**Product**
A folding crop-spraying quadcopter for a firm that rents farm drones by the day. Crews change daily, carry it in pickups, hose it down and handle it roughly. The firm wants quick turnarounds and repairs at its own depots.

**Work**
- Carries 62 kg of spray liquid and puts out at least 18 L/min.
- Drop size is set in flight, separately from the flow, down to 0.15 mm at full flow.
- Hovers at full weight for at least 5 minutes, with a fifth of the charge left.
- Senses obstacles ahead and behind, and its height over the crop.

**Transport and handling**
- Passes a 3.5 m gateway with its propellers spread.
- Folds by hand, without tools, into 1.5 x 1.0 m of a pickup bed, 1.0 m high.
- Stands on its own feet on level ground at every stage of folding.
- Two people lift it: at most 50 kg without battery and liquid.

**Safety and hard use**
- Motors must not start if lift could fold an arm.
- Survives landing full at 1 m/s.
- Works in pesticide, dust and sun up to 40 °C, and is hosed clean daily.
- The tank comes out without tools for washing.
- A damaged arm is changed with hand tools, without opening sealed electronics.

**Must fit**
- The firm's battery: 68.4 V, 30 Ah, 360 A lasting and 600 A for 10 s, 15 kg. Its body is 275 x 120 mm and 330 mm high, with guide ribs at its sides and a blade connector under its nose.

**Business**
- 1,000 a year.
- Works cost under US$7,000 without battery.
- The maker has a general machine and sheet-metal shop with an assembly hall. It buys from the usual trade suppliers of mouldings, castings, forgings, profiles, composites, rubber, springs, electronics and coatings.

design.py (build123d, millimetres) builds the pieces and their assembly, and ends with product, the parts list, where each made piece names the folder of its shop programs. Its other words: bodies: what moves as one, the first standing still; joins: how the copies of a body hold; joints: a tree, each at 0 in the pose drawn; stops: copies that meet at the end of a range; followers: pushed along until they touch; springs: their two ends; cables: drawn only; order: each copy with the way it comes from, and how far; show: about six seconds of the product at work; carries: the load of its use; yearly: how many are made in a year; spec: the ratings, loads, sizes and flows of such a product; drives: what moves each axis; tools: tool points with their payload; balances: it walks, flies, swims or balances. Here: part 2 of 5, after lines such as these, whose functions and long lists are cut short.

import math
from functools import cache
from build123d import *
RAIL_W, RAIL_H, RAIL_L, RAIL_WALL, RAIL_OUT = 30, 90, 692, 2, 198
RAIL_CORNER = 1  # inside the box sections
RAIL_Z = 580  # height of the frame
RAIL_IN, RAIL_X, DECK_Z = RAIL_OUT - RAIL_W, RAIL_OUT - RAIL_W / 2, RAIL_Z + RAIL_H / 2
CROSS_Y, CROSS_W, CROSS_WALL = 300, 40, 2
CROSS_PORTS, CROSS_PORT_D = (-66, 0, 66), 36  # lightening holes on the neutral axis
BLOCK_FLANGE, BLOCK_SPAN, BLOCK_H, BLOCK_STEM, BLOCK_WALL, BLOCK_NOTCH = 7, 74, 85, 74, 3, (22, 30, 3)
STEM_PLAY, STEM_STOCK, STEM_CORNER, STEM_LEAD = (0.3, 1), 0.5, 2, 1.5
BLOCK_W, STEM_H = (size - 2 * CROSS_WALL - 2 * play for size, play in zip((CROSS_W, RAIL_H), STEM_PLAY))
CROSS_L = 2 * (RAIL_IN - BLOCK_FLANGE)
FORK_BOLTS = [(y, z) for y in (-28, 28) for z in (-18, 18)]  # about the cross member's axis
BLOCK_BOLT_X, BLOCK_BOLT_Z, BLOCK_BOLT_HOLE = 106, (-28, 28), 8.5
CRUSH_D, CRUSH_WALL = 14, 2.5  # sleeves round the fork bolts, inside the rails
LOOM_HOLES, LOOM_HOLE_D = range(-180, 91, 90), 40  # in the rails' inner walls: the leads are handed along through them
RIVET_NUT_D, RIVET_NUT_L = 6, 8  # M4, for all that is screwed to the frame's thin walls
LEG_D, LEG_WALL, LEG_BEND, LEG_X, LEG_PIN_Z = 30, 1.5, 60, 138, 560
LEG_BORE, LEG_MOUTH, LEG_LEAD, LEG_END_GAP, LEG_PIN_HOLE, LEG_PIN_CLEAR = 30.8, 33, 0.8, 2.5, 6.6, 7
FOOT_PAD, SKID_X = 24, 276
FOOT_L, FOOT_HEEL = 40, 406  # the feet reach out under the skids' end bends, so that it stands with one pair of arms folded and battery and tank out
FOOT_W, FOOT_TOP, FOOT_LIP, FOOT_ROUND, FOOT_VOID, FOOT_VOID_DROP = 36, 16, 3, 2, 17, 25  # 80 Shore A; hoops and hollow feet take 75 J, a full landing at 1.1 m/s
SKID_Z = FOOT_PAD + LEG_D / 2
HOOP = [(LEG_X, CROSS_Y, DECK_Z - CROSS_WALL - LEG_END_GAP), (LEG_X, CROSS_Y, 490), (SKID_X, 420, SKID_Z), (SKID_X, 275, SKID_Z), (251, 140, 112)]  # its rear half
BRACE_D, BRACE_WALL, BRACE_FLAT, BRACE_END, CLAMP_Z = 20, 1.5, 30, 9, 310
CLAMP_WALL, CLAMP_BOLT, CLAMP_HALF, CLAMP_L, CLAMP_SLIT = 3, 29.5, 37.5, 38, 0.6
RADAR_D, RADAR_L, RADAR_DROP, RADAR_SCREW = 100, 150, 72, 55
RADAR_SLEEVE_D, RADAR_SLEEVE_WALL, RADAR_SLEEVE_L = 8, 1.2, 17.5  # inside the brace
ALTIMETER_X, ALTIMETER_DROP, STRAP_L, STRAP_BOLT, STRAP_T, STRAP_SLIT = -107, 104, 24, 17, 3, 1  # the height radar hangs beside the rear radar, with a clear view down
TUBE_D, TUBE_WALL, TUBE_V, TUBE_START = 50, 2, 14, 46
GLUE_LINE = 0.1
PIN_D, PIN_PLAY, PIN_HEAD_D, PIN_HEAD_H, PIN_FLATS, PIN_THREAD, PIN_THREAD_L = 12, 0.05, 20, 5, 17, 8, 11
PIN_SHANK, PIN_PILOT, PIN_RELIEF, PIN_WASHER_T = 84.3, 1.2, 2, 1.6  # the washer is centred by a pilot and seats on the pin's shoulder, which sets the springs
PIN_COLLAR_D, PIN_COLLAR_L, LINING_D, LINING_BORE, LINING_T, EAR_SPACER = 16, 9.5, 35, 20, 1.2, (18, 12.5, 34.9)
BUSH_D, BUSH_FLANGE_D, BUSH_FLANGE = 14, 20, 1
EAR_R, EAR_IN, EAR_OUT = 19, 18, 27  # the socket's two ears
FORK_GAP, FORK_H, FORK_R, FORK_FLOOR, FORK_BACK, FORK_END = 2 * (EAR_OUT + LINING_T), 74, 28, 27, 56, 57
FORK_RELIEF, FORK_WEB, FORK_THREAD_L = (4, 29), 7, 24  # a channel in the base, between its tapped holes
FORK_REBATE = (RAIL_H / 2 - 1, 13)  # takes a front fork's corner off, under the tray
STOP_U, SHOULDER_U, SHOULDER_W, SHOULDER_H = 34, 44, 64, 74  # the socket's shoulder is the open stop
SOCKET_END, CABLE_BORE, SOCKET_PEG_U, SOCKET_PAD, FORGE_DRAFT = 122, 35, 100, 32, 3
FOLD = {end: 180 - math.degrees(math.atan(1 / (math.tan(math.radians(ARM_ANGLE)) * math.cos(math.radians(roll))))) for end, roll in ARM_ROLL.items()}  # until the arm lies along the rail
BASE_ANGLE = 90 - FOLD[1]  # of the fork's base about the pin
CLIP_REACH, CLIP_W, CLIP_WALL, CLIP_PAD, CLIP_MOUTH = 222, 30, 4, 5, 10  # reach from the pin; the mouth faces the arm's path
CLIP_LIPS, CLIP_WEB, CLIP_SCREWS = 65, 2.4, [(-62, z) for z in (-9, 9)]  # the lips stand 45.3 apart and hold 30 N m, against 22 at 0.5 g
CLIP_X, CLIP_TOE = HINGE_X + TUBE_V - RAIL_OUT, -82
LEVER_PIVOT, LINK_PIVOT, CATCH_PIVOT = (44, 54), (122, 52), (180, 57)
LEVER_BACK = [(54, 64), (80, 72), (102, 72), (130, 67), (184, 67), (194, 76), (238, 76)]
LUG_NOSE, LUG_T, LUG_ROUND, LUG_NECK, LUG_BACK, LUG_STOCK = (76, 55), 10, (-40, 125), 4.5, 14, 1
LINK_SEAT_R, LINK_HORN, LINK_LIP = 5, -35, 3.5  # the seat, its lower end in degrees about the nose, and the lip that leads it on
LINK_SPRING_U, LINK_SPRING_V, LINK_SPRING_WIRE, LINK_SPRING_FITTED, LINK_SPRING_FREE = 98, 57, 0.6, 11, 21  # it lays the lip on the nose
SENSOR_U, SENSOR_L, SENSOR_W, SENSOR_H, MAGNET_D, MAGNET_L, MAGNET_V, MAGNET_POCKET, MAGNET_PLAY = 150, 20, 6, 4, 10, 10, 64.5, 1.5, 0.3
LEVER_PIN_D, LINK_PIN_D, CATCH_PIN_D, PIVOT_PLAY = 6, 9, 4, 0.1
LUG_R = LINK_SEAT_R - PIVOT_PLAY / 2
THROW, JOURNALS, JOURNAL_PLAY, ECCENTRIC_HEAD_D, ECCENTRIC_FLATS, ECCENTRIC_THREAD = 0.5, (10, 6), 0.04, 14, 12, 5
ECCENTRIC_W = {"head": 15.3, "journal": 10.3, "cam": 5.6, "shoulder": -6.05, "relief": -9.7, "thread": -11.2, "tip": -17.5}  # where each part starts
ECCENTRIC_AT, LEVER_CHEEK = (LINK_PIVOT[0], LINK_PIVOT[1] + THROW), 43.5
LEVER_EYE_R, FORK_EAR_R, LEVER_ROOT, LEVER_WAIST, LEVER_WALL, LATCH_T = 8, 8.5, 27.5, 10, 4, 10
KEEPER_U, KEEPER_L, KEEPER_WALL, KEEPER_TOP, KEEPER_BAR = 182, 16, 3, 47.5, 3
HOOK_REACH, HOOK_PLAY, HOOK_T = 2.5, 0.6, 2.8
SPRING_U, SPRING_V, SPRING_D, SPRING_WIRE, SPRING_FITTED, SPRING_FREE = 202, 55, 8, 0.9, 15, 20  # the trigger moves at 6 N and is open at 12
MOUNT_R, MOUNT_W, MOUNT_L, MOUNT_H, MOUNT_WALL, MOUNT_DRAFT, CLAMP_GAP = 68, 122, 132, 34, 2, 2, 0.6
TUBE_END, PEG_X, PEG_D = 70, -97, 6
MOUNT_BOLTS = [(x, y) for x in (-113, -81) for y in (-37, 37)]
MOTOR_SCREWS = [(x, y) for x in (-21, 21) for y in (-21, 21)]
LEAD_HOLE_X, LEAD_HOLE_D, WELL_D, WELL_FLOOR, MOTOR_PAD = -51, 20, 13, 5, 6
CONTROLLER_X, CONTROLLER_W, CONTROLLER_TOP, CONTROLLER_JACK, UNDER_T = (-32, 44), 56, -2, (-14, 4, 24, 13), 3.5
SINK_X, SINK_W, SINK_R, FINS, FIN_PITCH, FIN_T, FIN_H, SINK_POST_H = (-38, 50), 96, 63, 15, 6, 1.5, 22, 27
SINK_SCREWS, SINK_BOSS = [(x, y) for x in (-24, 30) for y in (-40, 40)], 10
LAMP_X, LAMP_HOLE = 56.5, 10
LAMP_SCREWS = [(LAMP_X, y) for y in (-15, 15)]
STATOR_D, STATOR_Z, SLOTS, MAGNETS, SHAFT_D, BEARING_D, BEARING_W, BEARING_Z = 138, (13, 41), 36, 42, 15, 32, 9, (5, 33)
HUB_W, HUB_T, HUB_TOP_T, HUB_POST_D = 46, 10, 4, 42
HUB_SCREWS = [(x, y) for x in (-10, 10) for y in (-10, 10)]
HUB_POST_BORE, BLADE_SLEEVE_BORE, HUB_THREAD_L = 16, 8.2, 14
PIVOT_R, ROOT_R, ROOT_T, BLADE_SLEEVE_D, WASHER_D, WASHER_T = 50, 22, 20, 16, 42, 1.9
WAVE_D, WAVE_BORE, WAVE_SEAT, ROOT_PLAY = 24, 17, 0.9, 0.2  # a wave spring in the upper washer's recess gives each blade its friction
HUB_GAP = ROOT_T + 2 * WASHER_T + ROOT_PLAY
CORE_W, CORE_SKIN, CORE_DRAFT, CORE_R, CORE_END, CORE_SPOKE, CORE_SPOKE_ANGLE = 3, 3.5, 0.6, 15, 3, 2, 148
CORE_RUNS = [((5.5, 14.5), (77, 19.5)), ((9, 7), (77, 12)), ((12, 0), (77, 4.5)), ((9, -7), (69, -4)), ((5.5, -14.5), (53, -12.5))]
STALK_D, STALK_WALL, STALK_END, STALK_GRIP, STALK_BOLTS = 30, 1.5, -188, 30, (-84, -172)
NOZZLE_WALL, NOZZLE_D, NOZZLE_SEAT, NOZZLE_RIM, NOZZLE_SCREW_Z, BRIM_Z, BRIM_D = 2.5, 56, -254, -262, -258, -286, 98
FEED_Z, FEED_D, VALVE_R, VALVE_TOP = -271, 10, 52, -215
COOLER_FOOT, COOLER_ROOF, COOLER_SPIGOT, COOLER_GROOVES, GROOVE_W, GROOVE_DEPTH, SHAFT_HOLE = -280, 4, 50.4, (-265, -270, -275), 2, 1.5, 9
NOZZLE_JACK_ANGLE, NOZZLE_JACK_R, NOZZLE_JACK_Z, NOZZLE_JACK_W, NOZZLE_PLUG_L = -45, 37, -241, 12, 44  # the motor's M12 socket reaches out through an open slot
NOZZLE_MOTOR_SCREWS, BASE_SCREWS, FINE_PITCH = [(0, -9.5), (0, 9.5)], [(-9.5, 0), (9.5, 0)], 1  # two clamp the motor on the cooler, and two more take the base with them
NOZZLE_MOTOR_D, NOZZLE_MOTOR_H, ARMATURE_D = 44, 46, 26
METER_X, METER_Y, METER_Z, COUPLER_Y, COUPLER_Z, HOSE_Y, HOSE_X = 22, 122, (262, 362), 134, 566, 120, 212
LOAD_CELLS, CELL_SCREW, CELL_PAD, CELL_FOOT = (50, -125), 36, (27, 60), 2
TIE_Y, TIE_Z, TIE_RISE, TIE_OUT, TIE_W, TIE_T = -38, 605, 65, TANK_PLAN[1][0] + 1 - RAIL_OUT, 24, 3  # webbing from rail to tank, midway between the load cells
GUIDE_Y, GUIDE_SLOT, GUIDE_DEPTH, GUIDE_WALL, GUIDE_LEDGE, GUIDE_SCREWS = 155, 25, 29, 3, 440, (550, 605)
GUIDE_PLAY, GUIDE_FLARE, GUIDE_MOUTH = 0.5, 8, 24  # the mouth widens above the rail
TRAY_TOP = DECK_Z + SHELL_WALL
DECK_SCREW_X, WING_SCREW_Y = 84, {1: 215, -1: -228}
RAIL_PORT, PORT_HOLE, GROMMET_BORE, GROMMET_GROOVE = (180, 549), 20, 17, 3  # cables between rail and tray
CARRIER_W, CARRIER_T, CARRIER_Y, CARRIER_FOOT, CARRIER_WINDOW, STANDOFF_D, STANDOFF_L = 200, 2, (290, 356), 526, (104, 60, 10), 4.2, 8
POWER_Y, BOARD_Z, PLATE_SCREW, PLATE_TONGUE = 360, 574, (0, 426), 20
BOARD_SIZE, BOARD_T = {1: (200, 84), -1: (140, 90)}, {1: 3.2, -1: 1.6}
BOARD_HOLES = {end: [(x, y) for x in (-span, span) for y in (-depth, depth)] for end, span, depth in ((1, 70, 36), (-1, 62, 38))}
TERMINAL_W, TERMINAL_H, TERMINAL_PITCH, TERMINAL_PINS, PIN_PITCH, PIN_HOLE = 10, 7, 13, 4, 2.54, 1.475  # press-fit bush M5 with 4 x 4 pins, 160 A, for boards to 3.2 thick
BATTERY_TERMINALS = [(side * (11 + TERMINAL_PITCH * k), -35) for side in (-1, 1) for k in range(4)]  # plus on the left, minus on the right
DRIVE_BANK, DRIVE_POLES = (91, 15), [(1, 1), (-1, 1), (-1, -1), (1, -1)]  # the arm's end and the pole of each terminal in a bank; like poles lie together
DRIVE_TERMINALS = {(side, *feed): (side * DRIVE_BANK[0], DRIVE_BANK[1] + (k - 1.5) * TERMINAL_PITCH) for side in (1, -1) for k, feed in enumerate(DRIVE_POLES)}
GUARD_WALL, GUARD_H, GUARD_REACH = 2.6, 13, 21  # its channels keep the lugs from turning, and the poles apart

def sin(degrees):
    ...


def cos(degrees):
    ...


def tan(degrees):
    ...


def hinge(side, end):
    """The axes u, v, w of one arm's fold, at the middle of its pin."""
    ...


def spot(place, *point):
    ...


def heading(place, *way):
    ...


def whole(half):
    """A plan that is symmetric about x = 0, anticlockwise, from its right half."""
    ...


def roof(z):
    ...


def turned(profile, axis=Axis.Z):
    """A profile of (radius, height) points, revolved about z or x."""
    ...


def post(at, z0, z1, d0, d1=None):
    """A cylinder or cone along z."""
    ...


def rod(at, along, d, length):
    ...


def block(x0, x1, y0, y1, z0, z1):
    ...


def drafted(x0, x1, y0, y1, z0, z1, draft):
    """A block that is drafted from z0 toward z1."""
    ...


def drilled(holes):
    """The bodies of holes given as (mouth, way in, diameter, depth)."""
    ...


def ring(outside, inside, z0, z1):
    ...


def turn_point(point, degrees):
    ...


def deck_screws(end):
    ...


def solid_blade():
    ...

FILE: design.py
@cache
def eye_slots():
    """Those of the lower face; the upper face has the same, and a web stays between them."""
    face, web, half = -ROOT_T / 2 - 1, -CORE_SKIN / 2, CORE_W / 2
    tip = half - (web - face) * tan(CORE_DRAFT)
    with BuildPart() as slots:
        add(turned([(CORE_R - half, face), (CORE_R + half, face), (CORE_R + tip, web), (CORE_R - tip, web)]))
        add(drafted(CORE_END, ROOT_R, -ROOT_R, ROOT_R, web, face, CORE_DRAFT), mode=Mode.SUBTRACT)
        with Locations(Rot(0, 0, CORE_SPOKE_ANGLE), Rot(0, 0, -CORE_SPOKE_ANGLE)):
            add(drafted(0, ROOT_R, -CORE_SPOKE / 2, CORE_SPOKE / 2, web, face, CORE_DRAFT), mode=Mode.SUBTRACT)
    return slots.solids()


@cache
def shank_slots():
    with BuildPart() as slots:
        with BuildSketch(Plane.XY.offset(-ROOT_T / 2 - 1)):
            for start, end in CORE_RUNS:
                SlotCenterPoint((Vector(start) + Vector(end)) / 2, end, CORE_W)
        extrude(amount=ROOT_T, taper=CORE_DRAFT)
        add(solid_blade().moved(Pos(0, 0, -CORE_SKIN)), mode=Mode.INTERSECT)
    return slots.solids()


@cache
def make_blade_ccw():
    with BuildPart() as blade:
        add(solid_blade())
        add([*shank_slots(), *eye_slots(), *(slot.mirror(Plane.XY) for slot in eye_slots())], mode=Mode.SUBTRACT)
    return blade.part


@cache
def make_blade_cw():
    with BuildPart() as blade:
        add(make_blade_ccw())
        mirror(about=Plane.XZ, mode=Mode.REPLACE)
    return blade.part


def hub_outline():
    with BuildSketch() as bar:
        SlotCenterToCenter(2 * PIVOT_R, HUB_W)
    return bar.sketch


def hub_plate(thickness, holes):
    with BuildPart() as plate:
        extrude(hub_outline(), amount=thickness)
        add([post(at, 0, thickness, d) for at, d in holes], mode=Mode.SUBTRACT)
    return plate.part


PIVOTS = [(PIVOT_R, 0), (-PIVOT_R, 0)]


@cache
def make_hub_plate():
    """Centred on the motor's shaft; tapped M8 for the blade bolts."""
    return hub_plate(HUB_T, [((0, 0), SHAFT_D), *((at, 5.5) for at in HUB_SCREWS), *((at, 8) for at in PIVOTS)])


@cache
def make_top_plate():
    return hub_plate(HUB_TOP_T, [*((at, 5.5) for at in HUB_SCREWS), *((at, 8.4) for at in PIVOTS)])


def spacer_profile(outside, bore, length=HUB_GAP):
    return [(bore / 2, 0), (outside / 2, 0), (outside / 2, length - 0.3), (outside / 2 - 0.3, length), (bore / 2, length)]


@cache
def make_hub_post():
    """It spaces the plates and stops the folding blades."""
    with BuildPart() as spacer:
        add(turned(spacer_profile(HUB_POST_D, HUB_POST_BORE)))
        add([post(at, 0, HUB_GAP, 5.5) for at in HUB_SCREWS], mode=Mode.SUBTRACT)
    return spacer.part


@cache
def make_blade_sleeve():
    return turned(spacer_profile(BLADE_SLEEVE_D, BLADE_SLEEVE_BORE))


@cache
def make_blade_washer():
    """z = 0 lies on the blade."""
    bore, recess = BLADE_SLEEVE_D / 2 + 0.2, WAVE_D / 2 + 0.5
    return turned([(bore, 0), (WASHER_D / 2, 0), (WASHER_D / 2, WASHER_T), (recess + 0.1, WASHER_T), (recess, WASHER_T - WAVE_SEAT), (bore, WASHER_T - WAVE_SEAT)])


@cache
def mount_body(wall=0):
    """The outside of a mount shell, from its rim on z = 0; with a wall, its room."""
    half, top = MOUNT_W / 2 - wall, MOUNT_H - wall
    with BuildPart() as body:
        add(drafted(wall - MOUNT_L, 0, -half, half, 0, top, MOUNT_DRAFT))
        fillet([edge for edge in body.edges() if edge.center().X < wall + 2 - MOUNT_L and 1 < edge.center().Z < top - 1], 7 - wall)
        add(post((0, 0), 0, top, 2 * (MOUNT_R - wall), 2 * (MOUNT_R - wall - top * tan(MOUNT_DRAFT))))
        chamfer(body.faces().sort_by(Axis.Z)[-1].edges(), 2.5 - 0.6 * wall)
    return body.part


def tube_way():
    return rod((-MOUNT_L - 40, 0, 0), (1, 0, 0), TUBE_D, MOUNT_L - TUBE_END + 40)


def bolt_wells(wall=0):
    return [post(at, WELL_FLOOR - 2 * wall, MOUNT_H + 0.01 - wall / 2, WELL_D + 2 * wall, WELL_D + 2 + 2 * wall) for at in MOUNT_BOLTS]


def mount_casting(pads, openings):
    """Three saddles for the tube, bolt wells that drain past the heads, a peg against turning and a hole for leads."""
    saddles = [(PEG_X, TUBE_D / 2 + 4), *((x, MOUNT_W / 2 + 2) for x, y in MOUNT_BOLTS if y > 0)]
    drains = [drafted(x - 1, x + 1, *sorted((y, y + math.copysign(WELL_D / 2 - 0.4, y))), WELL_FLOOR + 1, -1, 2) for x, y in MOUNT_BOLTS]
    inside = [*(drafted(x - 2.8, x + 2.8, -half, half, MOUNT_H, -1, 2) for x, half in saddles), *bolt_wells(MOUNT_WALL), *pads,
              post((LEAD_HOLE_X, 0), MOUNT_H - GROMMET_GROOVE + 0.2, MOUNT_H, LEAD_HOLE_D + 6, LEAD_HOLE_D + 8)]
    holes = [tube_way(), *bolt_wells(), *drains, *(post(at, -1, WELL_FLOOR + 1, 5.5, 5.9) for at in MOUNT_BOLTS), *openings,
             post((LEAD_HOLE_X, 0), MOUNT_H - 5, MOUNT_H + 1, LEAD_HOLE_D + 0.6, LEAD_HOLE_D)]
    with BuildPart() as room:
        add(mount_body(MOUNT_WALL))
        add(inside, mode=Mode.SUBTRACT)
    with BuildPart() as shell:
        add(mount_body())
        split(bisect_by=roof(CLAMP_GAP / 2), keep=Keep.TOP)
        add([room.part, *holes], mode=Mode.SUBTRACT)
        add(post((PEG_X, 0), TUBE_D / 2 - 2.5, MOUNT_H - 1, PEG_D - 0.8, PEG_D))
    return shell.part


@cache
def make_mount_shell():
    """The upper shell, with pads and deep ribs under the motor."""
    pads = [*(drafted(-76, 70, y - 1.7, y + 1.7, MOUNT_H, 14, 2) for y in (-35, 35)), *(post(at, MOUNT_H - MOTOR_PAD, MOUNT_H, 13, 14) for at in MOTOR_SCREWS)]
    with BuildPart() as shell:
        add(mount_casting(pads, [post(at, MOUNT_H - MOTOR_PAD - 1, MOUNT_H + 1, 7, 6.4) for at in MOTOR_SCREWS]))
        add([drafted(-126, -82, y - 1.6, y + 1.6, MOUNT_H - 0.5, MOUNT_H + 4, 4) for y in range(-20, 21, 10)])
    return shell.part


SHELL_TAPS = [*((at, 5) for at in SINK_SCREWS), *((at, 4) for at in LAMP_SCREWS)]


@cache
def controller_shell_casting():
    """The lower shell, rim down like the upper: a window for the controller, and bosses for its heat sink and for a lamp. The lead hole that an arm doesn't use drains it."""
    (x0, x1), half, boss = CONTROLLER_X, CONTROLLER_W / 2 + 0.6, MOUNT_H - SINK_BOSS
    pads = [*(drafted(-76, 70, y - 1.2, y + 1.2, MOUNT_H, boss + 2, 2) for _, y in SINK_SCREWS[:2]), *(post(at, boss, MOUNT_H, 2 * d, 2 * d + 0.8) for at, d in SHELL_TAPS)]
    window = drafted(x0 - 0.6, x1 + 0.6, -half, half, MOUNT_H - MOUNT_WALL - 1, MOUNT_H + 1, 2)
    return mount_casting(pads, [window, post((LAMP_X, 0), MOUNT_H - MOUNT_WALL - 1, MOUNT_H + 1, LAMP_HOLE + 0.4, LAMP_HOLE)])


@cache
def make_controller_shell():
    with BuildPart() as shell:
        add(controller_shell_casting())
        add([post(at, MOUNT_H - SINK_BOSS, MOUNT_H, d) for at, d in SHELL_TAPS], mode=Mode.SUBTRACT)
    return shell.part


# ---------------------------------------------------------------- arm folds
def fork_outline():
    """Seen along the pin: the base, the round nose, the stop face and the lever's ear."""
    base = [turn_point(p, BASE_ANGLE) for p in ((-FORK_FLOOR + 6, FORK_END), (-FORK_BACK, FORK_END), (-FORK_BACK, -FORK_R), (0, -FORK_R))]
    u, v = LEVER_PIVOT
    with BuildSketch() as outline:
        with BuildLine():
            Polyline((u, v + FORK_EAR_R), *base)
            RadiusArc(base[-1], turn_point((FORK_R, 0), -32), -FORK_R)
            Polyline(turn_point((FORK_R, 0), -32), (STOP_U, 2), (STOP_U, v - FORK_EAR_R), (u, v - FORK_EAR_R))
            ThreePointArc((u, v - FORK_EAR_R), (u + FORK_EAR_R, v), (u, v + FORK_EAR_R))
        make_face()
        with Locations(Rot(0, 0, BASE_ANGLE) * Pos(-FORK_FLOOR - FORK_WEB, FORK_RELIEF[0])):
            RectangleRounded(FORK_BACK, FORK_RELIEF[1] - FORK_RELIEF[0], 4, align=(Align.MAX, Align.MIN), mode=Mode.SUBTRACT)
    return outline.sketch


def rail_face(end):
    """The rail's outer face, as a right fork sees it."""
    return Plane(hinge(1, end).inverse() * Plane((RAIL_OUT, end * CROSS_Y, RAIL_Z), x_dir=(0, end, 0), z_dir=(1, 0, 0)).location)


@cache
def fork(end, hand):
    """All four are cut from one extrusion; the base's angle and the collar's side differ, and a front fork loses a corner."""
    base = rail_face(end)
    with BuildPart() as part:
        extrude(fork_outline(), amount=FORK_H / 2, both=True)
        split(bisect_by=base, keep=Keep.TOP)
        with Locations(Rot(0, 0, BASE_ANGLE) * Pos(50 - FORK_FLOOR, 0, 0)):
            Box(100, 200, FORK_GAP, mode=Mode.SUBTRACT)
        add([post((0, 0), -FORK_H, FORK_H, PIN_D), rod((0, 0, 0), (0, 0, end), PIN_COLLAR_D, FORK_H)], mode=Mode.SUBTRACT)
        with Locations(LEVER_PIVOT):
            Cylinder(LEVER_PIN_D / 2, FORK_H, mode=Mode.SUBTRACT)
        add([rod(base.from_local_coords((y, z, -1)), base.z_dir, d, depth + 1) for y, z in FORK_BOLTS for d, depth in ((8, FORK_THREAD_L), (6.8, FORK_THREAD_L + 2.5))], mode=Mode.SUBTRACT)
        if end < 0:
            add(block(-FORK_H, FORK_H, -FORK_H, -FORK_REBATE[0], -1, FORK_REBATE[1]).moved(base.location), mode=Mode.SUBTRACT)
        if hand < 0:
            mirror(about=Plane.XY, mode=Mode.REPLACE)
    return part.part


def make_right_fork():
    return fork(1, 1)


def make_left_fork():
    return fork(1, -1)


def make_right_front_fork():
    return fork(-1, 1)


def make_left_front_fork():
    return fork(-1, -1)


def on_nose(angle, r, along=0):
    """A point at r from the middle of the lug's nose, and along its tangent."""
    u, v = turn_point((r, along), angle)
    return (LUG_NOSE[0] + u, LUG_NOSE[1] + v)


def lug_waste():
    """What is milled off the lug: it leaves a sloping back, the round nose, and a neck for the link's horn."""
    low, high = LUG_ROUND
    start, (u, v) = on_nose(high, LUG_R, LUG_BACK), on_nose(low, LUG_R + LUG_NECK)
    with BuildSketch() as waste:
        with BuildLine():
            Polyline((u, v - LUG_NECK), (90, v - LUG_NECK), (90, 70), (start[0], 70), start, on_nose(high, LUG_R))
            RadiusArc(on_nose(high, LUG_R), on_nose(low, LUG_R), LUG_R)
            RadiusArc(on_nose(low, LUG_R), (u, v - LUG_NECK), -LUG_NECK)
        make_face()
    return waste.sketch


@cache
def socket_forging():
    """The socket as forged, parted on w = 0, with stock on the ears, the shoulder, the end and the lug's nose."""
    low, high = TUBE_V - SHOULDER_W / 2, TUBE_V + SHOULDER_W / 2
    face, top = (size + LINK_SEAT_R + LUG_STOCK for size in LUG_NOSE)
    with BuildPart() as forging:
        with BuildSketch():
            with BuildLine():
                Polyline((0, -EAR_R), (STOP_U + 4, low + 2), (STOP_U + 4, high - 4), turn_point((EAR_R, 0), 125))
                ThreePointArc(turn_point((EAR_R, 0), 125), (-EAR_R, 0), (0, -EAR_R))
            make_face()
        extrude(amount=EAR_OUT + 1, taper=FORGE_DRAFT)
        with BuildSketch():
            with Locations(((STOP_U - 3 + SHOULDER_U) / 2, TUBE_V)):
                RectangleRounded(SHOULDER_U - STOP_U + 3, SHOULDER_W, 4)
        extrude(amount=SHOULDER_H / 2, taper=FORGE_DRAFT)
        with BuildSketch() as lug:
            Polygon((50, 36), (face, 36), (face, top), (71, top), align=None)
            fillet(lug.vertices().group_by(Axis.Y)[-1], LINK_SEAT_R + LUG_STOCK)
        extrude(amount=LUG_T / 2, taper=FORGE_DRAFT)
        add(post((SOCKET_PEG_U, TUBE_V), 0, SOCKET_PAD, 19, 14))
        mirror(about=Plane.XY)
        with Locations((0, TUBE_V, 0)):
            add(turned([(0, 38), (29.5, 38), (29.5, 68), (31, 71), (31, 76), (29, 79), (27.5, SOCKET_END + 1), (0, SOCKET_END + 3.5)], Axis.X))
    return forging.part


@cache
def make_socket():
    bore = TUBE_D / 2 + GLUE_LINE
    with BuildPart() as socket:
        add(socket_forging())
        add([block(SOCKET_END, 140, -30, 60, -40, 40),
             *(block(-30, STOP_U, -30, 60, w0, w1) for w0, w1 in ((-50, -EAR_OUT), (-EAR_IN, EAR_IN), (EAR_OUT, 50)))], mode=Mode.SUBTRACT)
        extrude(lug_waste(), amount=LUG_T, both=True, mode=Mode.SUBTRACT)
        with Locations((0, TUBE_V, 0)):
            add(turned([(0, STOP_U), (CABLE_BORE / 2, STOP_U), (CABLE_BORE / 2, TUBE_START), (bore, TUBE_START), (bore, SOCKET_END - 0.7), (bore + 0.7, SOCKET_END), (0, SOCKET_END)], Axis.X),
                mode=Mode.SUBTRACT)
        add([post((0, 0), -EAR_OUT, EAR_OUT, BUSH_D), post((SOCKET_PEG_U, TUBE_V), -SOCKET_PAD, SOCKET_PAD, 5)], mode=Mode.SUBTRACT)
    return socket.part


@cache
def make_hinge_pin():
    """A hardened and ground shoulder bolt with two flats on its head, whose underside is z = 0. Its collar runs in the upper cheek and bears on the upper bush."""
    r, collar, thread, pilot = (PIN_D - PIN_PLAY) / 2, (PIN_COLLAR_D - PIN_PLAY) / 2, PIN_THREAD / 2, -PIN_SHANK - PIN_PILOT
    start, end = pilot - PIN_RELIEF, pilot - PIN_RELIEF - PIN_THREAD_L
    with BuildPart() as pin:
        add(turned([(0, PIN_HEAD_H), (PIN_HEAD_D / 2, PIN_HEAD_H), (PIN_HEAD_D / 2, 0), (collar, 0), (collar, 0.3 - PIN_COLLAR_L), (collar - 0.3, -PIN_COLLAR_L), (r, -PIN_COLLAR_L),
                    (r, 0.3 - PIN_SHANK), (r - 0.3, -PIN_SHANK), (thread, -PIN_SHANK),
                    (thread, pilot), (thread - 0.9, pilot), (thread - 0.9, start), (thread, start), (thread, end + 1), (thread - 1, end), (0, end)]))
        add([block(-20, 20, side * PIN_FLATS / 2 - 5 + side * 5, side * PIN_FLATS / 2 + 5 + side * 5, 0, PIN_HEAD_H) for side in (1, -1)], mode=Mode.SUBTRACT)
    return pin.part


@cache
def make_ear_spacer():
    """It takes the springs' force from one ear of the socket to the other."""
    return turned(spacer_profile(*EAR_SPACER))


def lever_band(points, wall):
    """What lies behind the lever's back by more than the wall."""
    with BuildPart() as band:
        with BuildSketch():
            Polygon((20, 20), (260, 20), (260, points[-1][1] - wall), *((u, v - wall) for u, v in reversed(points)), (20, points[0][1] - wall), align=None)
        extrude(amount=40, both=True)
    return band.part


def lever_wedge(wall, v0, v1):
    """Seen from outside: wide between the fork's cheeks, narrow over link and catch; drafted from v0 toward v1."""
    def rim(v):
        less = wall + abs(v - v0) * tan(1.5)
        root = LEVER_ROOT - less - 0.4 * wall  # the eyes are thicker
        half = [(20, root), (60 - wall / 4, root), (108 - wall / 2, LEVER_WAIST - less), (260, LEVER_WAIST - less)]
        return Wire.make_polygon([*((u, v, -w) for u, w in half), *((u, v, w) for u, w in reversed(half))])

    return Solid.make_loft([rim(v0), rim(v1)], ruled=True)


def lever_channel():
    under_finger = SPRING_V + SPRING_FITTED + LEVER_WALL
    with BuildPart() as channel:
        add(lever_wedge(LEVER_WALL - 0.4, LEVER_CHEEK - 0.5, 80))
        add(lever_band([(20, 90), (56, 90), (57, 61), (68, 65), *LEVER_BACK[1:4], (186, 67), (196, under_finger)], LEVER_WALL), mode=Mode.INTERSECT)
        pocket = (MAGNET_D + MAGNET_PLAY) / 2  # for the magnet
        add(Solid.make_cone(pocket, pocket + MAGNET_POCKET * tan(8), MAGNET_POCKET, Plane((SENSOR_U, MAGNET_V, 0), z_dir=(0, -1, 0))))
    return channel.part


@cache
def lever_casting():
    """A channel that is open toward the arm, in the hinge's axes. The die parts through the pivot's centre."""
    u, v = LEVER_PIVOT
    seat = SPRING_V + SPRING_FITTED
    with BuildPart() as lever:
        with BuildSketch():
            with BuildLine():
                Polyline((u, v + LEVER_EYE_R), *LEVER_BACK, (LEVER_BACK[-1][0] + 0.3, seat), (196, seat), (190, v), (186, KEEPER_TOP), (138, KEEPER_TOP),
                         (130, LEVER_CHEEK), (114, LEVER_CHEEK), (104, v - LEVER_EYE_R), (u, v - LEVER_EYE_R))
                ThreePointArc((u, v - LEVER_EYE_R), (u - LEVER_EYE_R, v), (u, v + LEVER_EYE_R))
            make_face()
        extrude(amount=LEVER_ROOT + 2, both=True)
        add(lever_wedge(0, v, 80).fuse(lever_wedge(0, v, 40)), mode=Mode.INTERSECT)
        add(lever_channel(), mode=Mode.SUBTRACT)
        pegs = [(SPRING_U, seat, 0), (LINK_SPRING_U, LINK_SPRING_V + LINK_SPRING_FITTED, 0)]  # for the two springs
        add([Solid.make_cone(2.8, 2.5, 3, Plane(at, z_dir=(0, -1, 0))) for at in pegs])
    return lever.part


LEVER_HOLES = [(LEVER_PIVOT, LEVER_PIN_D + PIVOT_PLAY), (ECCENTRIC_AT, JOURNALS[1]), (CATCH_PIVOT, CATCH_PIN_D)]


@cache
def make_lever():
    with BuildPart() as lever:
        add(lever_casting())
        add([*(post(at, -40, 40, d) for at, d in LEVER_HOLES), post(ECCENTRIC_AT, 0, 40, JOURNALS[0])], mode=Mode.SUBTRACT)
    return lever.part

def link_outline(stock=0):
    """A strut: its lip finds the lug's nose, its seat wraps it, a notch takes its spring, and its tail limits its swing. stock is left in the seat for the mill"""
    u, v = LINK_PIVOT
    r, notch = LINK_SEAT_R - stock, SPRING_D / 2 + 0.5
    horn, top, tip = on_nose(LINK_HORN, r), on_nose(90, r), on_nose(90, r, LINK_LIP)
    back = [(tip[0], 62.4), (78, 65), (LINK_SPRING_U - notch - 1, 63), (LINK_SPRING_U - notch, LINK_SPRING_V), (LINK_SPRING_U + notch, LINK_SPRING_V), (LINK_SPRING_U + notch + 1, 61)]
    with BuildSketch() as link:
        with BuildLine():
            RadiusArc(horn, top, -r)
            Polyline(top, tip, *back, (u, v + 7), (u + 12, v + 8), (u + 12, v + 3), (u + 5, v - 5))
            RadiusArc((u + 5, v - 5), (u, v - 7), 7)
            Polyline((u, v - 7), (86, 48), on_nose(LINK_HORN, 2 * LINK_SEAT_R), horn)
        make_face()
    return link.sketch


def catch_outline():
    """A hook under the keeper's bar, a trigger beside the lever's finger, a stop tail and a seat for the spring."""
    u, v = CATCH_PIVOT
    under, back, tip = KEEPER_TOP - KEEPER_BAR - HOOK_PLAY, KEEPER_U + 0.2, KEEPER_U - HOOK_REACH  # it bears beyond its pin, so a pull draws it in
    hook = [(u - 5, v - 3), (back, v - 7), (back, under), (tip, under), (tip, under - 0.8), (KEEPER_U, under - HOOK_T), (back + 5.3, under - HOOK_T), (back + 7, v - 6)]
    seat = SPRING_D / 2 + 0.5
    trigger = [(214, 51), (236, 52), (236, 56.2), (SPRING_U + 10, v), (SPRING_U + seat + 0.5, v + 1), (SPRING_U + seat, SPRING_V), (SPRING_U - seat, SPRING_V), (SPRING_U - seat - 0.5, v + 1)]
    with BuildSketch() as catch:
        Polygon(*hook, *trigger, (u + 7, v + 2), (u + 2, v + 5), (u - 11, v + 5.9), (u - 11, v + 1.5), align=None)
    return catch.sketch


@cache
def make_eccentric():
    """Two journals in the lever, the link's seat between them, and a thread for the nut that locks the setting. z is the hinge's w."""
    w, (large, small), thread = ECCENTRIC_W, (d - JOURNAL_PLAY for d in JOURNALS), ECCENTRIC_THREAD / 2
    with BuildPart() as pin:
        add([post((0, 0), w["journal"], w["head"], ECCENTRIC_HEAD_D), post((0, 0), w["cam"], w["journal"], large), post((0, -THROW), w["shoulder"], w["cam"], LINK_PIN_D - PIVOT_PLAY),
             turned([(0, w["shoulder"]), (small / 2, w["shoulder"]), (small / 2, w["relief"]), (thread - 0.6, w["relief"]), (thread - 0.6, w["thread"]), (thread, w["thread"]),
                     (thread, w["tip"] + 0.5), (thread - 0.5, w["tip"]), (0, w["tip"])])])
        add([block(-10, 10, *sorted((side * ECCENTRIC_FLATS / 2, side * 10)), w["journal"], w["head"]) for side in (1, -1)], mode=Mode.SUBTRACT)
    return pin.part


def latch_plate(outline, pivot, d):
    with BuildPart() as plate:
        extrude(outline, amount=LATCH_T / 2, both=True)
        add(post(pivot, -LATCH_T, LATCH_T, d), mode=Mode.SUBTRACT)
    return plate.part


@cache
def make_link():
    return latch_plate(link_outline(), LINK_PIVOT, LINK_PIN_D)


@cache
def make_catch():
    return latch_plate(catch_outline(), CATCH_PIVOT, CATCH_PIN_D + PIVOT_PLAY)


@cache
def make_catch_spring():
    return ring(SPRING_D, SPRING_D - 2 * SPRING_WIRE, 0, SPRING_FITTED)


@cache
def make_link_spring():
    return ring(SPRING_D, SPRING_D - 2 * LINK_SPRING_WIRE, 0, LINK_SPRING_FITTED)


@cache
def make_keeper():
    """A collar, bonded round the tube with the latch shut: the lever's stop, with a bar for the catch's hook; z = 0 is the end that the hook enters."""
    r, top, less = TUBE_D / 2 + GLUE_LINE, KEEPER_TOP - TUBE_V, 2 * KEEPER_L * tan(0.6)
    with BuildPart() as keeper:
        add([post((0, 0), 0, KEEPER_L, 2 * (r + KEEPER_WALL), 2 * (r + KEEPER_WALL) - less), drafted(-11, 11, r - 3, top, 0, KEEPER_L, 0.6)])
        add([post((0, 0), 0, KEEPER_L, 2 * r, 2 * r + less), drafted(-6.2, 6.2, r + 1.3, top - KEEPER_BAR + less / 2, KEEPER_L, 0, 0.6)], mode=Mode.SUBTRACT)
    return keeper.part


def jaws(inner, outer, mouth):
    """A C round the folded tube, open by the half angle mouth."""
    with BuildSketch() as sector:
        Circle(outer)
        Circle(inner, mode=Mode.SUBTRACT)
        Polygon((0, 0), *(turn_point((100, 0), CLIP_MOUTH + angle) for angle in (-mouth, 0, mouth)), align=None, mode=Mode.SUBTRACT)
    return sector.sketch


def prism(points, height, draft):
    """A polygon on z = 0, drawn up with draft."""
    with BuildPart() as part:
        with BuildSketch():
            Polygon(*points, align=None)
        extrude(amount=height, dir=(0, 0, 1), taper=draft)
    return part.part


@cache
def clip_moulding():
    """Jaws with two ribbed lead-in fingers, on a hollow stem whose web runs on down the foot; the origin is the folded tube's axis."""
    inner, t, high, foot = TUBE_D / 2 + CLIP_PAD, CLIP_WALL, CLIP_W / 2, -CLIP_X
    less, root = 2 * high * tan(1), [turn_point((inner + 1, 0), angle) for angle in (250, 142)]
    finger, rib = [(11, 27.9), (15, 26.2), (31, 30.5), (31, 34), (16, 30.4), (12.4, 31.5)], [(6, 32), (16, 29), (30, 32), (30, 35.5), (6, 35.5)]
    with BuildPart() as clip:
        add(prism([(foot + 1, -50), root[0], (0, 0), root[1], (foot + 1, -6)], high, 1))
        add(prism([(foot + t, -44.5), (-14, -26.8), (0, 0), (-24, 15), (foot + t, -8)], high, -1), mode=Mode.SUBTRACT)
        add([post((0, 0), 0, high, 2 * (inner + t), 2 * (inner + t) - less), drafted(foot, foot + t, CLIP_TOE, -5, 0, high, 0.6),
             prism([(foot + 1, CLIP_TOE + 3), (foot + t + 2, CLIP_TOE + 3), (-12, -28), (-24, 16), (foot + 1, -7)], CLIP_WEB / 2, 1)])
        add(prism([(0, 0), *(turn_point((100, 0), CLIP_MOUTH + angle) for angle in (2 - CLIP_LIPS, 0, CLIP_LIPS - 2))], high, -1), mode=Mode.SUBTRACT)
        add([prism([turn_point((x, side * y), CLIP_MOUTH) for x, y in points[::side]], half, 1) for side in (1, -1) for points, half in ((finger, high), (rib, CLIP_WEB / 2))])
        add(post((0, 0), 0, high, 2 * inner, 2 * inner + less), mode=Mode.SUBTRACT)
        mirror(about=Plane.XY)
    return clip.part


CLIP_HOLES = [((CLIP_WALL - CLIP_X, y, z), (-1, 0, 0), 4.5, 8) for y, z in CLIP_SCREWS]


@cache
def make_arm_clip():
    with BuildPart() as clip:
        add(clip_moulding())
        add(drilled(CLIP_HOLES), mode=Mode.SUBTRACT)
    return clip.part


@cache
def make_clip_pad():
    """Its lips and the jaws give as the tube passes."""
    with BuildPart() as pad:
        extrude(jaws(TUBE_D / 2, TUBE_D / 2 + CLIP_PAD, CLIP_LIPS), amount=CLIP_W / 2 - 2, both=True)
    return pad.part


# ---------------------------------------------------------------- frame and landing gear
def clip_place(side, end):
    """Where a folded arm's tube passes its clip: x away from the rail, z along the tube."""
    folded = hinge(side, end) * Rot(0, 0, -FOLD[end])
    at = spot(folded, CLIP_REACH, TUBE_V, 0)
    return Plane((side * (RAIL_OUT + CLIP_X), at.Y, at.Z), x_dir=(side, 0, 0), z_dir=heading(folded, side, 0, 0)).location


def rail_seats(side):
    """Rivet nuts for clips, hose coupler, battery guide, tank tie, trays and load cells: (mouth, way in) about the rail's middle."""
    out, inward = side * RAIL_W / 2, (-side, 0, 0)
    clips = [spot(clip_place(side, end), -CLIP_X, y, z) for end in (1, -1) for y, z in CLIP_SCREWS]
    top = [*WING_SCREW_Y.values(), *(y + way * CELL_SCREW for y in LOAD_CELLS for way in (1, -1))]
    return [*(((out, p.Y, p.Z - RAIL_Z), inward) for p in clips), *(((out, COUPLER_Y + 14, COUPLER_Z + z - RAIL_Z), inward) for z in (-18, 18)),
            *(((-out, GUIDE_Y, z - RAIL_Z), (side, 0, 0)) for z in GUIDE_SCREWS), ((out, TIE_Y, TIE_Z - RAIL_Z), inward), *(((0, y, RAIL_H / 2), (0, 0, -1)) for y in top)]


def rail_holes(side):
    out, bolts = side * RAIL_W / 2, [(end * CROSS_Y + y, z) for end in (1, -1) for y, z in FORK_BOLTS]
    return [*(((out, y, z), (-side, 0, 0), 8.2, 6) for y, z in bolts), *(((-out, y, z), (side, 0, 0), CRUSH_D + 0.2, 7) for y, z in bolts),
            *((*seat, RIVET_NUT_D, 5) for seat in rail_seats(side)), *(((-out, y, 0), (side, 0, 0), LOOM_HOLE_D, 15) for y in LOOM_HOLES)]


def box_section(plane, w, wall, length, holes):
    with BuildPart() as tube:
        with BuildSketch(plane):
            RectangleRounded(w, RAIL_H, RAIL_CORNER + wall)
            RectangleRounded(w - 2 * wall, RAIL_H - 2 * wall, RAIL_CORNER, mode=Mode.SUBTRACT)
        extrude(amount=length / 2, both=True)
        add(drilled(holes), mode=Mode.SUBTRACT)
    return tube.part


@cache
def make_right_rail():
    return box_section(Plane.XZ, RAIL_W, RAIL_WALL, RAIL_L, rail_holes(1))


@cache
def make_left_rail():
    return box_section(Plane.XZ, RAIL_W, RAIL_WALL, RAIL_L, rail_holes(-1))


SCALE_BOX_SCREW_X = 38
DECK_SEATS = [((side * DECK_SCREW_X, 0, RAIL_H / 2), (0, 0, -1)) for side in (1, -1)]
SCALE_BOX_SEATS = [((side * SCALE_BOX_SCREW_X, CROSS_W / 2, 20), (0, -1, 0)) for side in (1, -1)]
CROSS_HOLES = [(*seat, RIVET_NUT_D, 5) for seat in DECK_SEATS + SCALE_BOX_SEATS] + [((x, CROSS_W / 2, 0), (0, -1, 0), CROSS_PORT_D, CROSS_W + 12) for x in CROSS_PORTS]
CROSS_HOLES += [hole for side in (1, -1) for hole in (
    *(((side * BLOCK_BOLT_X, CROSS_W / 2, z), (0, -1, 0), BLOCK_BOLT_HOLE, CROSS_W + 3) for z in BLOCK_BOLT_Z),
    ((side * LEG_X, CROSS_W / 2, LEG_PIN_Z - RAIL_Z), (0, -1, 0), LEG_PIN_CLEAR, CROSS_W + 3), ((side * LEG_X, 0, -RAIL_H / 2), (0, 0, 1), LEG_MOUTH, 13))]


@cache
def make_cross_member():
    return box_section(Plane.YZ, CROSS_W, CROSS_WALL, CROSS_L, CROSS_HOLES)


BLOCK_LEG = (LEG_X - RAIL_IN, 0)


def block_outline():
    """As extruded: a flange for the rail, and a stem that fills the cross member's end and takes a leg; x = 0 is the rail's inner face."""
    bolt = BLOCK_BOLT_X - RAIL_IN
    with BuildSketch() as voids:
        with Locations(((bolt + 7 - BLOCK_FLANGE) / 2, 0)):
            Rectangle(-BLOCK_FLANGE - bolt - 7, BLOCK_W - 2 * BLOCK_WALL)
        with Locations(BLOCK_LEG):
            Circle(LEG_D / 2 + BLOCK_WALL, mode=Mode.SUBTRACT)
        fillet(voids.vertices(), 1.2)
    with BuildSketch() as outline:
        Rectangle(BLOCK_FLANGE, BLOCK_SPAN, align=(Align.MAX, Align.CENTER))
        RectangleRounded(BLOCK_STEM, BLOCK_W + 2 * STEM_STOCK, 1, align=(Align.MAX, Align.CENTER))
        add(voids.sketch, mode=Mode.SUBTRACT)
        with Locations(BLOCK_LEG):
            Circle(LEG_D / 2, mode=Mode.SUBTRACT)
    return outline.sketch


BLOCK_HOLES = [*(((0, y, z), (-1, 0, 0), 8.5, BLOCK_FLANGE + 3) for y, z in FORK_BOLTS), *(((BLOCK_BOLT_X - RAIL_IN, BLOCK_W / 2, z), (0, -1, 0), BLOCK_BOLT_HOLE, BLOCK_W + 4) for z in BLOCK_BOLT_Z),
               ((BLOCK_LEG[0], BLOCK_W / 2, LEG_PIN_Z - RAIL_Z), (0, -1, 0), LEG_PIN_HOLE, BLOCK_W + 3)]


@cache
def make_corner_block():
    """The stem is milled all round, with a lead-in at its nose and a notch between its two bolts; the leg's bore is drilled and countersunk."""
    (deep, high, radius), mouth = BLOCK_NOTCH, -STEM_H / 2
    with BuildPart() as milled:
        with BuildSketch(Plane.YZ):
            RectangleRounded(BLOCK_W, STEM_H, STEM_CORNER)
        extrude(amount=-BLOCK_STEM)
        chamfer(milled.faces().sort_by(Axis.X)[0].edges(), STEM_LEAD)
        with BuildSketch(Plane.XZ):
            with Locations((-BLOCK_STEM, 0)):
                RectangleRounded(2 * deep, high, radius)
        extrude(amount=BLOCK_W, both=True, mode=Mode.SUBTRACT)
        Box(BLOCK_FLANGE, BLOCK_SPAN, BLOCK_H, align=(Align.MAX, Align.CENTER, Align.CENTER))
    with BuildPart() as corner:
        extrude(block_outline(), amount=BLOCK_H / 2, both=True)
        add(milled.part, mode=Mode.INTERSECT)
        add([*drilled(BLOCK_HOLES), post(BLOCK_LEG, mouth, -mouth, LEG_BORE), post(BLOCK_LEG, mouth, mouth + (LEG_MOUTH - LEG_BORE) / 2, LEG_MOUTH, LEG_BORE)], mode=Mode.SUBTRACT)
    return corner.part


@cache
def make_crush_sleeve():
    return ring(CRUSH_D, CRUSH_D - 2 * CRUSH_WALL, 0, RAIL_W - RAIL_WALL)


HOOP_POINTS = [Vector(p) for p in HOOP] + [Vector(x, -y, z) for x, y, z in reversed(HOOP)]
HOOP_HOLES = [((LEG_X, end * (CROSS_Y + LEG_D / 2), LEG_PIN_Z), (0, -end, 0), LEG_PIN_HOLE, LEG_D + 3) for end in (1, -1)]


def bends(points, radius):
    """For each corner of a path: where its arc starts, its middle, where it ends, and its angle."""
    out = []
    for before, corner, after in zip(points, points[1:], points[2:]):
        a, b = (corner - before).normalized(), (after - corner).normalized()
        angle = a.get_angle(b)
        reach = radius * tan(angle / 2)
        out.append((corner - a * reach, corner + (b - a).normalized() * radius * (1 / cos(angle / 2) - 1), corner + b * reach, angle))
    return out


@cache
def make_landing_hoop():
    """Two legs and a skid with a raised middle, bent from one tube."""
    arcs = bends(HOOP_POINTS, LEG_BEND)
    with BuildPart() as hoop:
        with BuildLine() as path:
            for start, arc in zip([HOOP_POINTS[0], *(arc[2] for arc in arcs)], arcs):
                Line(start, arc[0])
                ThreePointArc(*arc[:3])
            Line(arcs[-1][2], HOOP_POINTS[-1])
        with BuildSketch(Plane(HOOP_POINTS[0], z_dir=(0, 0, -1))):
            Circle(LEG_D / 2)
            Circle(LEG_D / 2 - LEG_WALL, mode=Mode.SUBTRACT)
        sweep(path=path.wire())
        chamfer([rim for rim in hoop.edges().group_by(Axis.Z)[-1] if rim.radius > LEG_D / 2 - 0.1], LEG_LEAD)
        add(drilled(HOOP_HOLES), mode=Mode.SUBTRACT)
    return hoop.part


def clamp_place(side, end):
    """On a leg: z up the leg, x toward the brace."""
    top, bottom = (Vector(side * x, end * y, z) for x, y, z in HOOP[1:3])
    up = (top - bottom).normalized()
    inward = Vector(-side, 0, 0)
    return Plane(top + up * ((CLAMP_Z - top.Z) / up.Z), x_dir=inward - up * up.dot(inward), z_dir=up).location


BRACE_EYE = spot(clamp_place(1, 1), CLAMP_BOLT, 0, 0)
BRACE_HALF = round(BRACE_EYE.X + BRACE_END)
BRACE_HOLES = [*(((side * BRACE_EYE.X, 5, 0), (0, -1, 0), 5.5, 12) for side in (1, -1)),
               *(((side * RADAR_SCREW, 0, BRACE_D / 2), (0, 0, -1), d, depth) for side in (1, -1) for d, depth in ((5.5, BRACE_D + 3), (RADAR_SLEEVE_D + 1, 7)))]


def brace_place(end):
    return Plane((0, end * BRACE_EYE.Y, BRACE_EYE.Z), x_dir=(1, 0, 0), z_dir=Vector(1, 0, 0).cross(heading(clamp_place(1, end), 0, -1, 0))).location


@cache
def make_brace():
    """A tube with both ends pressed flat."""
    wide, round_to = math.pi * (BRACE_D - BRACE_WALL) / 2 + BRACE_WALL, BRACE_HALF - BRACE_FLAT - 1.2 * BRACE_D

    def section(x, high, thick):
        with BuildSketch(Plane.YZ.offset(x)) as slot:
            SlotOverall(high, thick, rotation=90)
        return slot.sketch

    def body(wall):
        round_end, flat_end = section(round_to, BRACE_D - 2 * wall + 0.02, BRACE_D - 2 * wall), section(BRACE_HALF - BRACE_FLAT, wide - 2 * wall, max(2 * (BRACE_WALL - wall), 0.1))
        with BuildPart() as half:
            loft([round_end, flat_end], ruled=True)
            extrude(round_end, amount=round_to, dir=(-1, 0, 0))
            if not wall:
                extrude(flat_end, amount=BRACE_FLAT, dir=(1, 0, 0))
        return half.part

    with BuildPart() as brace:
        add(body(0))
        add(body(BRACE_WALL), mode=Mode.SUBTRACT)
        mirror(about=Plane.YZ)
        add(drilled(BRACE_HOLES), mode=Mode.SUBTRACT)
    return brace.part


@cache
def make_radar_sleeve():
    """It hangs from z = 0 and takes the screw's force to the brace's lower wall."""
    return ring(RADAR_SLEEVE_D, RADAR_SLEEVE_D - 2 * RADAR_SLEEVE_WALL, -RADAR_SLEEVE_L, 0)


STRAP_BOLTS = [(0, side * STRAP_BOLT) for side in (1, -1)]
STRAP_HOLES = [((*at, STRAP_SLIT / 2 + STRAP_T), (0, 0, -1), 4.5, 7) for at in STRAP_BOLTS]


def strap_outline():
    """In (y, z): it draws the height radar's saddle on to the brace."""
    with BuildSketch() as strap:
        Circle(BRACE_D / 2 + STRAP_T - 0.5)
        Rectangle(2 * STRAP_BOLT + 12, STRAP_SLIT + 2 * STRAP_T)
        Circle(BRACE_D / 2, mode=Mode.SUBTRACT)
        split(bisect_by=Plane((0, STRAP_SLIT / 2, 0), z_dir=(0, 1, 0)), keep=Keep.TOP)
        fillet([v for v in strap.vertices() if v.Y > STRAP_SLIT], 1)
    return strap.sketch


@cache
def make_radar_strap():
    with BuildPart() as strap:
        extrude(Plane.YZ * strap_outline(), amount=STRAP_L / 2, both=True)
        add(drilled(STRAP_HOLES), mode=Mode.SUBTRACT)
    return strap.part


def clamp_outline():
    """Half a clamp: one flange lies on the brace's flat end, the other is drawn shut across a slit."""
    with BuildSketch() as half:
        Circle(LEG_D / 2 + CLAMP_WALL)
        Rectangle(2 * CLAMP_HALF, 2 * (BRACE_WALL + CLAMP_WALL))
        Circle(LEG_D / 2, mode=Mode.SUBTRACT)
        split(bisect_by=Plane((0, CLAMP_SLIT / 2, 0), z_dir=(0, 1, 0)), keep=Keep.TOP)
        Rectangle(CLAMP_HALF, BRACE_WALL, align=(Align.MIN, Align.MIN), mode=Mode.SUBTRACT)
        fillet([v for v in half.vertices() if v.Y > BRACE_WALL + 1], 1.5)
    return half.sketch


CLAMP_HOLES = [((side * CLAMP_BOLT, BRACE_WALL + CLAMP_WALL, 0), (0, -1, 0), 5.5, 7) for side in (1, -1)]


@cache
def make_leg_clamp():
    with BuildPart() as clamp:
        extrude(clamp_outline(), amount=CLAMP_L / 2, both=True)
        add(drilled(CLAMP_HOLES), mode=Mode.SUBTRACT)
    return clamp.part


SKID_END = bends(HOOP_POINTS, LEG_BEND)[1][2].Y
HOOP_LEAN = math.degrees(math.atan2(SKID_X - LEG_X, HOOP_POINTS[1].Z - SKID_Z))  # of the plane in which a skid bends up into its legs


def hoop_rise(side):
    return Vector(-side * sin(HOOP_LEAN), 0, cos(HOOP_LEAN))


@cache
def make_foot():
    """A hollow rubber buffer that springs on to a skid's end bend from below. Its sole has a facet for each hoop's lean; z runs from its heel along the skid."""
    half, ridge = FOOT_W / 2, -SKID_Z / cos(HOOP_LEAN)
    edge = ridge + half * tan(HOOP_LEAN)
    with BuildPart() as foot:
        with BuildSketch() as outline:
            Polygon((0, ridge), (half, edge), (half, FOOT_TOP), (-half, FOOT_TOP), (-half, edge), align=None)
            fillet([corner for corner in outline.vertices() if corner.Y < 0], FOOT_ROUND)
        extrude(amount=FOOT_L)
        with BuildSketch():
            with Locations((0, -FOOT_VOID_DROP)):
                Circle(FOOT_VOID / 2)
        extrude(amount=FOOT_L, taper=-1, mode=Mode.SUBTRACT)
        with Locations(Plane((0, LEG_BEND, FOOT_HEEL - SKID_END), x_dir=(0, 1, 0), z_dir=(1, 0, 0))):
            Torus(LEG_BEND, LEG_D / 2, mode=Mode.SUBTRACT)
            Cylinder(LEG_BEND - FOOT_LIP, FOOT_W, mode=Mode.SUBTRACT)
    return foot.part


GUIDE_TOP = DECK_Z + GUIDE_MOUTH


def guide_channel(less):
    """The channel from its ledge to its flared mouth; with the wall for less, the room in it."""
    def section(y, flare, lean):
        half, back, lips = GUIDE_SLOT / 2 + GUIDE_WALL - less + flare, less - flare, GUIDE_DEPTH + less - flare
        draft = 0.2 if less else -0.2
        return Wire.make_polygon([(side * (half + way * draft), y + (lean if way > 0 else 0), z) for side, way, z in ((-1, -1, back), (1, -1, back), (1, 1, lips), (-1, 1, lips))])

    bottom = section(GUIDE_LEDGE, 0, -0.4) if less else section(GUIDE_LEDGE - GUIDE_WALL - 1, 0, 0.4)
    return Solid.make_loft([bottom, section(DECK_Z + 1, 0, 0), section(GUIDE_TOP + less / 30, GUIDE_FLARE, 0 if less else -0.5)], ruled=True)


@cache
def make_battery_guide():
    """A channel with a funnel and a ledge for the battery's rib; z = 0 lies on the rail, y is the height."""
    low, high = DECK_Z - RAIL_H, DECK_Z - 3
    with BuildPart() as guide:
        add([block(-27, 27, low, high, 0, GUIDE_WALL), guide_channel(0), *(drafted(-27, 27, y - 1.5, y + 1.5, 0, GUIDE_DEPTH - 4, 0.8) for y in (low + 1.5, high - 3))])
        add([guide_channel(GUIDE_WALL), *(post((0, z), 0, GUIDE_WALL, 4.5) for z in GUIDE_SCREWS)], mode=Mode.SUBTRACT)
    return guide.part


@cache
def make_carrier():
    """A bent plate: its flange lies on the deck, its web holds a board upright in the tub."""
    (y0, y1), t = CARRIER_Y, CARRIER_T
    with BuildPart() as plate:
        with BuildSketch(Plane.YZ) as section:
            Polygon((y0, TRAY_TOP), (y1, TRAY_TOP), (y1, CARRIER_FOOT), (y1 + t, CARRIER_FOOT), (y1 + t, TRAY_TOP + t), (y0, TRAY_TOP + t), align=None)
            fillet(section.vertices().sort_by_distance((y1 + t, TRAY_TOP + t, 0))[0], 2 * t)
            fillet(section.vertices().sort_by_distance((y1, TRAY_TOP, 0))[0], t)
        extrude(amount=CARRIER_W / 2, both=True)
        add([*(post((side * DECK_SCREW_X, CROSS_Y), TRAY_TOP, TRAY_TOP + t, 4.6) for side in (1, -1)), *(rod((x, y1, BOARD_Z + z), (0, 1, 0), STANDOFF_D, t) for x, z in BOARD_HOLES[-1])],
            mode=Mode.SUBTRACT)
        with BuildSketch(Plane((0, y1, BOARD_Z), x_dir=(1, 0, 0), z_dir=(0, 1, 0))):
            RectangleRounded(*CARRIER_WINDOW)
        extrude(amount=t, mode=Mode.SUBTRACT)
    return plate.part


POWER_STANDOFFS = [(x, POWER_Y + y) for x, y in BOARD_HOLES[1]]


def power_plate_outline():
    """It lies under the connector and the power board, and a tongue rests beyond the tub; the leads drop behind it."""
    half, back = CARRIER_W / 2, POWER_Y + BOARD_SIZE[1][1] / 2
    with BuildSketch() as plate:
        Polygon(*whole([(half, CARRIER_Y[0]), (half, back), (PLATE_TONGUE / 2, back), (PLATE_TONGUE / 2, PLATE_SCREW[1] + 7)]), align=None)
        fillet(plate.vertices(), 3)
        with Locations(*deck_screws(1)[:2], PLATE_SCREW):
            Circle(4.6 / 2, mode=Mode.SUBTRACT)
        with Locations((0, POWER_Y)):
            RectangleRounded(116, 56, 6, mode=Mode.SUBTRACT)
    return plate.sketch


@cache
def make_power_plate():
    with BuildPart() as plate:
        extrude(power_plate_outline(), amount=CARRIER_T, dir=(0, 0, 1))
        add([post(at, 0, CARRIER_T, STANDOFF_D) for at in POWER_STANDOFFS], mode=Mode.SUBTRACT)
    return plate.part


def board(end, terminals=()):
    with BuildPart() as laminate:
        with BuildSketch():
            Rectangle(*BOARD_SIZE[end])
            with Locations(*BOARD_HOLES[end]):
                Circle(1.6, mode=Mode.SUBTRACT)
            if terminals:
                with Locations(*terminals), GridLocations(PIN_PITCH, PIN_PITCH, TERMINAL_PINS, TERMINAL_PINS):
                    Circle(PIN_HOLE / 2, mode=Mode.SUBTRACT)
        extrude(amount=BOARD_T[end])
    return laminate.part


@cache
def make_power_board():
    return board(1, [*BATTERY_TERMINALS, *DRIVE_TERMINALS.values()])


@cache
def make_terminal_guard():
    """A comb round one bank of terminals, whose middle is the origin. The lugs leave along x, over a rib by which they keep it down."""
    near, half, wall = (TERMINAL_PITCH - GUARD_WALL) / 2, len(DRIVE_POLES) * TERMINAL_PITCH / 2, GUARD_WALL / 2
    with BuildPart() as guard:
        with GridLocations(0, TERMINAL_PITCH, 1, len(DRIVE_POLES) + 1):
            add(drafted(-near - GUARD_WALL, GUARD_REACH, -wall, wall, 0, GUARD_H, 0.6))
        add([drafted(-near - GUARD_WALL, -near, -half, half, 0, GUARD_H, 0.6), drafted(near, near + GUARD_WALL, -half, half, 0, TERMINAL_H - 0.1, 0.6)])
    return guard.part


@cache
def make_adapter_board():
    return board(-1)


# ---------------------------------------------------------------- nozzles, in the mount's axes
SINK_Z = -MOUNT_H - UNDER_T
FLANGE_TOP = SINK_Z - SINK_POST_H
STALK_TOP, SOCKET_R = FLANGE_TOP - UNDER_T, STALK_D / 2 + 0.1
STALK_HOLES = [((0, 20, z), (0, -1, 0), 4.5, 43) for z in STALK_BOLTS]
NOZZLE_SCREWS = [((0, side * NOZZLE_D / 2, NOZZLE_SCREW_Z), (0, -side, 0)) for side in (1, -1)]


@cache
def flange_moulding():
    r, end = SOCKET_R, STALK_TOP - STALK_GRIP
    with BuildPart() as flange:
        add(turned([(0, FLANGE_TOP), (38.5, FLANGE_TOP), (38.3, STALK_TOP), (r + 5, STALK_TOP), (r + 3.3, STALK_TOP - 2), (r + 3, end), (r + 0.3, end), (r, STALK_TOP), (0, STALK_TOP)]))
        add([post(at, STALK_TOP - 1, FLANGE_TOP, 6.7, 6.5) for at in MOTOR_SCREWS], mode=Mode.SUBTRACT)
    return flange.part


@cache
def make_stalk_flange():
    with BuildPart() as flange:
        add(flange_moulding())
        add(drilled(STALK_HOLES[:1]), mode=Mode.SUBTRACT)
    return flange.part


@cache
def make_stalk():
    with BuildPart() as stalk:
        add(ring(STALK_D, STALK_D - 2 * STALK_WALL, STALK_END, STALK_TOP))
        add(drilled(STALK_HOLES), mode=Mode.SUBTRACT)
    return stalk.part


def housing_inside(wall):
    r = NOZZLE_D / 2 - wall
    return [(r, NOZZLE_RIM), (r - 1, -206 - wall / 4), (SOCKET_R + 3.3 - wall, STALK_END - wall), (0, STALK_END - wall)]


def housing_slot():
    half = NOZZLE_JACK_W / 2 + 1
    return drafted(NOZZLE_MOTOR_D / 2, NOZZLE_JACK_R, -half, half, NOZZLE_RIM, NOZZLE_JACK_Z + 1, 1).rotate(Axis.Z, NOZZLE_JACK_ANGLE)


@cache
def housing_moulding():
    r, top = SOCKET_R, STALK_END + STALK_GRIP
    with BuildPart() as housing:
        add(turned([(0, STALK_END), (r, STALK_END), (r + 0.3, top), (r + 3, top), *housing_inside(0)[2::-1], *housing_inside(NOZZLE_WALL)]))
        add(housing_slot(), mode=Mode.SUBTRACT)
    return housing.part


HOUSING_HOLES = [STALK_HOLES[1], *((at, way, 3.4, 4.5) for at, way in NOZZLE_SCREWS)]


@cache
def make_nozzle_housing():
    with BuildPart() as housing:
        add(housing_moulding())
        add(drilled(HOUSING_HOLES), mode=Mode.SUBTRACT)
    return housing.part


FEED_MOUTH, WEB_Z = (NOZZLE_D / 2, 0, FEED_Z), NOZZLE_SEAT - COOLER_ROOF
COOLER_HOLES = [((*at, NOZZLE_SEAT), (0, 0, -1), 3.4, COOLER_ROOF + 2) for at in NOZZLE_MOTOR_SCREWS + BASE_SCREWS]
COOLER_TAPS = [(Vector(at) + Vector(way) * (NOZZLE_D - COOLER_SPIGOT) / 2, way, 3, 6.5) for at, way in NOZZLE_SCREWS]
